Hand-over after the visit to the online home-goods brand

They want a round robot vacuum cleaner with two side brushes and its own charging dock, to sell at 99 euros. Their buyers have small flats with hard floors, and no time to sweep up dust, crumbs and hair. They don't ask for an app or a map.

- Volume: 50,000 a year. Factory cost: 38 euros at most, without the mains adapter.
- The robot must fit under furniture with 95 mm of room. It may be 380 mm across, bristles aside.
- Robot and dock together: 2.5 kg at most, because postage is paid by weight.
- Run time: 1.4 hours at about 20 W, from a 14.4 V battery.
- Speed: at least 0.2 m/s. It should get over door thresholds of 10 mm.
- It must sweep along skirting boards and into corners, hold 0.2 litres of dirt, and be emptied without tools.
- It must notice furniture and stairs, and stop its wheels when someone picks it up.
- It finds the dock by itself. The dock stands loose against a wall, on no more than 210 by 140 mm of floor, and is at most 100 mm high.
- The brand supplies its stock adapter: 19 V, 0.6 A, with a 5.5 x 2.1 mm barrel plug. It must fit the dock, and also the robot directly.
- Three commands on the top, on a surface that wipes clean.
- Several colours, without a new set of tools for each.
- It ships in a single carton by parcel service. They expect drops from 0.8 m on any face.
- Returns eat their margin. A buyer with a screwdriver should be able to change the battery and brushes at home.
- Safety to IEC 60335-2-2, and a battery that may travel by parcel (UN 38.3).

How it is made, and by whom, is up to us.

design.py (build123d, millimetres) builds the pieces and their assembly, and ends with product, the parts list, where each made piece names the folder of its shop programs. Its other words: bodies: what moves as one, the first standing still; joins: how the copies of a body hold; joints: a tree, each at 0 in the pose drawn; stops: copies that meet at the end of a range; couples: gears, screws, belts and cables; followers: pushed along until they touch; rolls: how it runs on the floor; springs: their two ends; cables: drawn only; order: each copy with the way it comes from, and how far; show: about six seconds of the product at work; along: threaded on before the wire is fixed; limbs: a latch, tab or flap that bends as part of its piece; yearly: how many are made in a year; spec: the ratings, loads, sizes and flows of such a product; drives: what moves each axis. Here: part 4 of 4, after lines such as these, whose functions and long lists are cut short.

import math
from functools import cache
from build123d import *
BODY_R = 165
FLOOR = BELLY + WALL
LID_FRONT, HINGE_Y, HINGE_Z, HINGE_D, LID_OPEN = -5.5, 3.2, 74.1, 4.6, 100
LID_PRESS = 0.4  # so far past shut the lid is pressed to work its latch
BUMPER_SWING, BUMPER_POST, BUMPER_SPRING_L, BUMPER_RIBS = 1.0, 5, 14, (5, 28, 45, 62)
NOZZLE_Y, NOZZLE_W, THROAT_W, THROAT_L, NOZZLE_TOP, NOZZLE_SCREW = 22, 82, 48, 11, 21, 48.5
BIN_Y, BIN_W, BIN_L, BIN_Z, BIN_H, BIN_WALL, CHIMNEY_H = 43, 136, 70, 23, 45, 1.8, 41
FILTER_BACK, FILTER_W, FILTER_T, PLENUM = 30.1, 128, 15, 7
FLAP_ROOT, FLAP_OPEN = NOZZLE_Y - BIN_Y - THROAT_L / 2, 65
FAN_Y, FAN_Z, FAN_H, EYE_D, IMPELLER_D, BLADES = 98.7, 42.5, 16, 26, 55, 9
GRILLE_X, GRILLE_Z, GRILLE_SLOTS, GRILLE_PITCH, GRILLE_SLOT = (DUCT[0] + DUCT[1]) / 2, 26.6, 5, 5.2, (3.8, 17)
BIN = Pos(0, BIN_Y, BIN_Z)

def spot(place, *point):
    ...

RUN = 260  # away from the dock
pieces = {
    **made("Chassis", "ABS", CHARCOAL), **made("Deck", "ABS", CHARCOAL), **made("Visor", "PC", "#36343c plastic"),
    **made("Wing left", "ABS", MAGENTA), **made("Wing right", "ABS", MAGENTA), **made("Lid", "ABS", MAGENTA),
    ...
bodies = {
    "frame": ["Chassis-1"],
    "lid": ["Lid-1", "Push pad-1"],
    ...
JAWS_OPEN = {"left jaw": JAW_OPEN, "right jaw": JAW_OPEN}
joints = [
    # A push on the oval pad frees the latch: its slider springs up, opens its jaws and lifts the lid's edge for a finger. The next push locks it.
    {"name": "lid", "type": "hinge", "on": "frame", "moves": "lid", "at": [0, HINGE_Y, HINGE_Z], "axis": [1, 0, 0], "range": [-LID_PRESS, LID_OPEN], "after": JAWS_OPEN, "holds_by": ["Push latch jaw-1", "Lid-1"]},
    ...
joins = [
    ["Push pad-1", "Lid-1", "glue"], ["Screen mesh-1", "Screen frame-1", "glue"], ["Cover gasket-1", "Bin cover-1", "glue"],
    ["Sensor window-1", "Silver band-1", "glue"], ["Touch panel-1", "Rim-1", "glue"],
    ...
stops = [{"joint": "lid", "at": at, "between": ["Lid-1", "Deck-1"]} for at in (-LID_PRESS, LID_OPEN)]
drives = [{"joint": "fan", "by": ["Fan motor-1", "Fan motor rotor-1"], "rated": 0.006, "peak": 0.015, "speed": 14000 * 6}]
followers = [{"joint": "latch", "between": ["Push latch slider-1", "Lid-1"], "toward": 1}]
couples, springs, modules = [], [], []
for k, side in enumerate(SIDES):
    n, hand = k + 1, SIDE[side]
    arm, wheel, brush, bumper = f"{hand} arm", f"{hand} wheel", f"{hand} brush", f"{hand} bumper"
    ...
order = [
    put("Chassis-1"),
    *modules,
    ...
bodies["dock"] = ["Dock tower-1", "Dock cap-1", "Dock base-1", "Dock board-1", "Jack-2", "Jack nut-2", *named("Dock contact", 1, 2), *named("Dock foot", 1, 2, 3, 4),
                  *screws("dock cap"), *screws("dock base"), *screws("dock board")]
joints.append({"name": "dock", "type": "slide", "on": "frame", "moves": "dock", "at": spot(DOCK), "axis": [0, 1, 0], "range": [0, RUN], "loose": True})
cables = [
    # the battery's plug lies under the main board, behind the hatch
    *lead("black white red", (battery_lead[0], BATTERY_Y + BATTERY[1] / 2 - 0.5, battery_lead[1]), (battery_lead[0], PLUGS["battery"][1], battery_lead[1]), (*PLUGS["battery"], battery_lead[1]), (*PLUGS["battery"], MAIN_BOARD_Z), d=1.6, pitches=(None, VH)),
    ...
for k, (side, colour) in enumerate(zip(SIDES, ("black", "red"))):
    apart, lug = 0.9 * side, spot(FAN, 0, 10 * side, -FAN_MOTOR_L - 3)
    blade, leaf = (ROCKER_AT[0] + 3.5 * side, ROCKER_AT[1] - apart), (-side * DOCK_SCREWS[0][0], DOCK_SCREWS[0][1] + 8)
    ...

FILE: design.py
product = {
    "name": "Robot vacuum cleaner with charging dock",
    "yearly": 50000,
    "pieces": pieces,
    "bodies": bodies,
    "joins": joins,
    "joints": joints,
    "stops": stops,
    "couples": couples,
    "followers": followers,
    "springs": springs,
    "drives": drives,
    "limbs": [{"name": "flap", "of": "Flap-1", "box": [[-THROAT_W, FLAP_ROOT, -1], [THROAT_W, 0, 2]], "at": spot(BIN, 0, FLAP_ROOT, CHIMNEY_H + 0.25), "axis": [1, 0, 0], "range": [0, FLAP_OPEN]}],
    "rolls": {"along": [0, -1, 0], "wheels": [["left wheel", "Tyre-1"], ["right wheel", "Tyre-2"], ["caster roller", "Caster roller-1"]]},
    "cables": cables,
    "order": order,
    "show": [
        {"move": {"roll": RUN, "dock": RUN, "left brush": 900, "right brush": 900, "fan": 3600}, "seconds": 2.5, "steady": True},
        {"move": {"left bumper": BUMPER_SWING, "right bumper": BUMPER_SWING}, "seconds": 0.3},
        {"move": {"roll": RUN / 2, "dock": RUN / 2, "left bumper": 0, "right bumper": 0, "left brush": 1440, "right brush": 1440, "fan": 5400, "caster swivel": 180}, "seconds": 1.4},
        {"move": {"lid": -LID_PRESS}, "seconds": 0.2},
        {"move": {"lid": 1.2, **JAWS_OPEN}, "seconds": 0.2},
        {"move": {"lid": LID_OPEN}, "seconds": 0.9},
        {"move": {"bin": 60}, "seconds": 1},
    ],
    "spec": {"grams": 2100, "volts": 14.4, "watts": 20, "run_hours": 1.4, "flows": [
        {"of": "air", "bar": 0.008, "in": [0, NOZZLE_Y, FLOOR + 2], "out": [0, BIN_Y + 8, FAN_Z], "open": {"flap": FLAP_OPEN}, "bore": 8},
        {"of": "air", "bar": 0.008, "in": [0, BIN_Y + FILTER_BACK - 3, FAN_Z], "out": [GRILLE_X, BODY_R - 7, GRILLE_Z], "bore": 3}]},
}
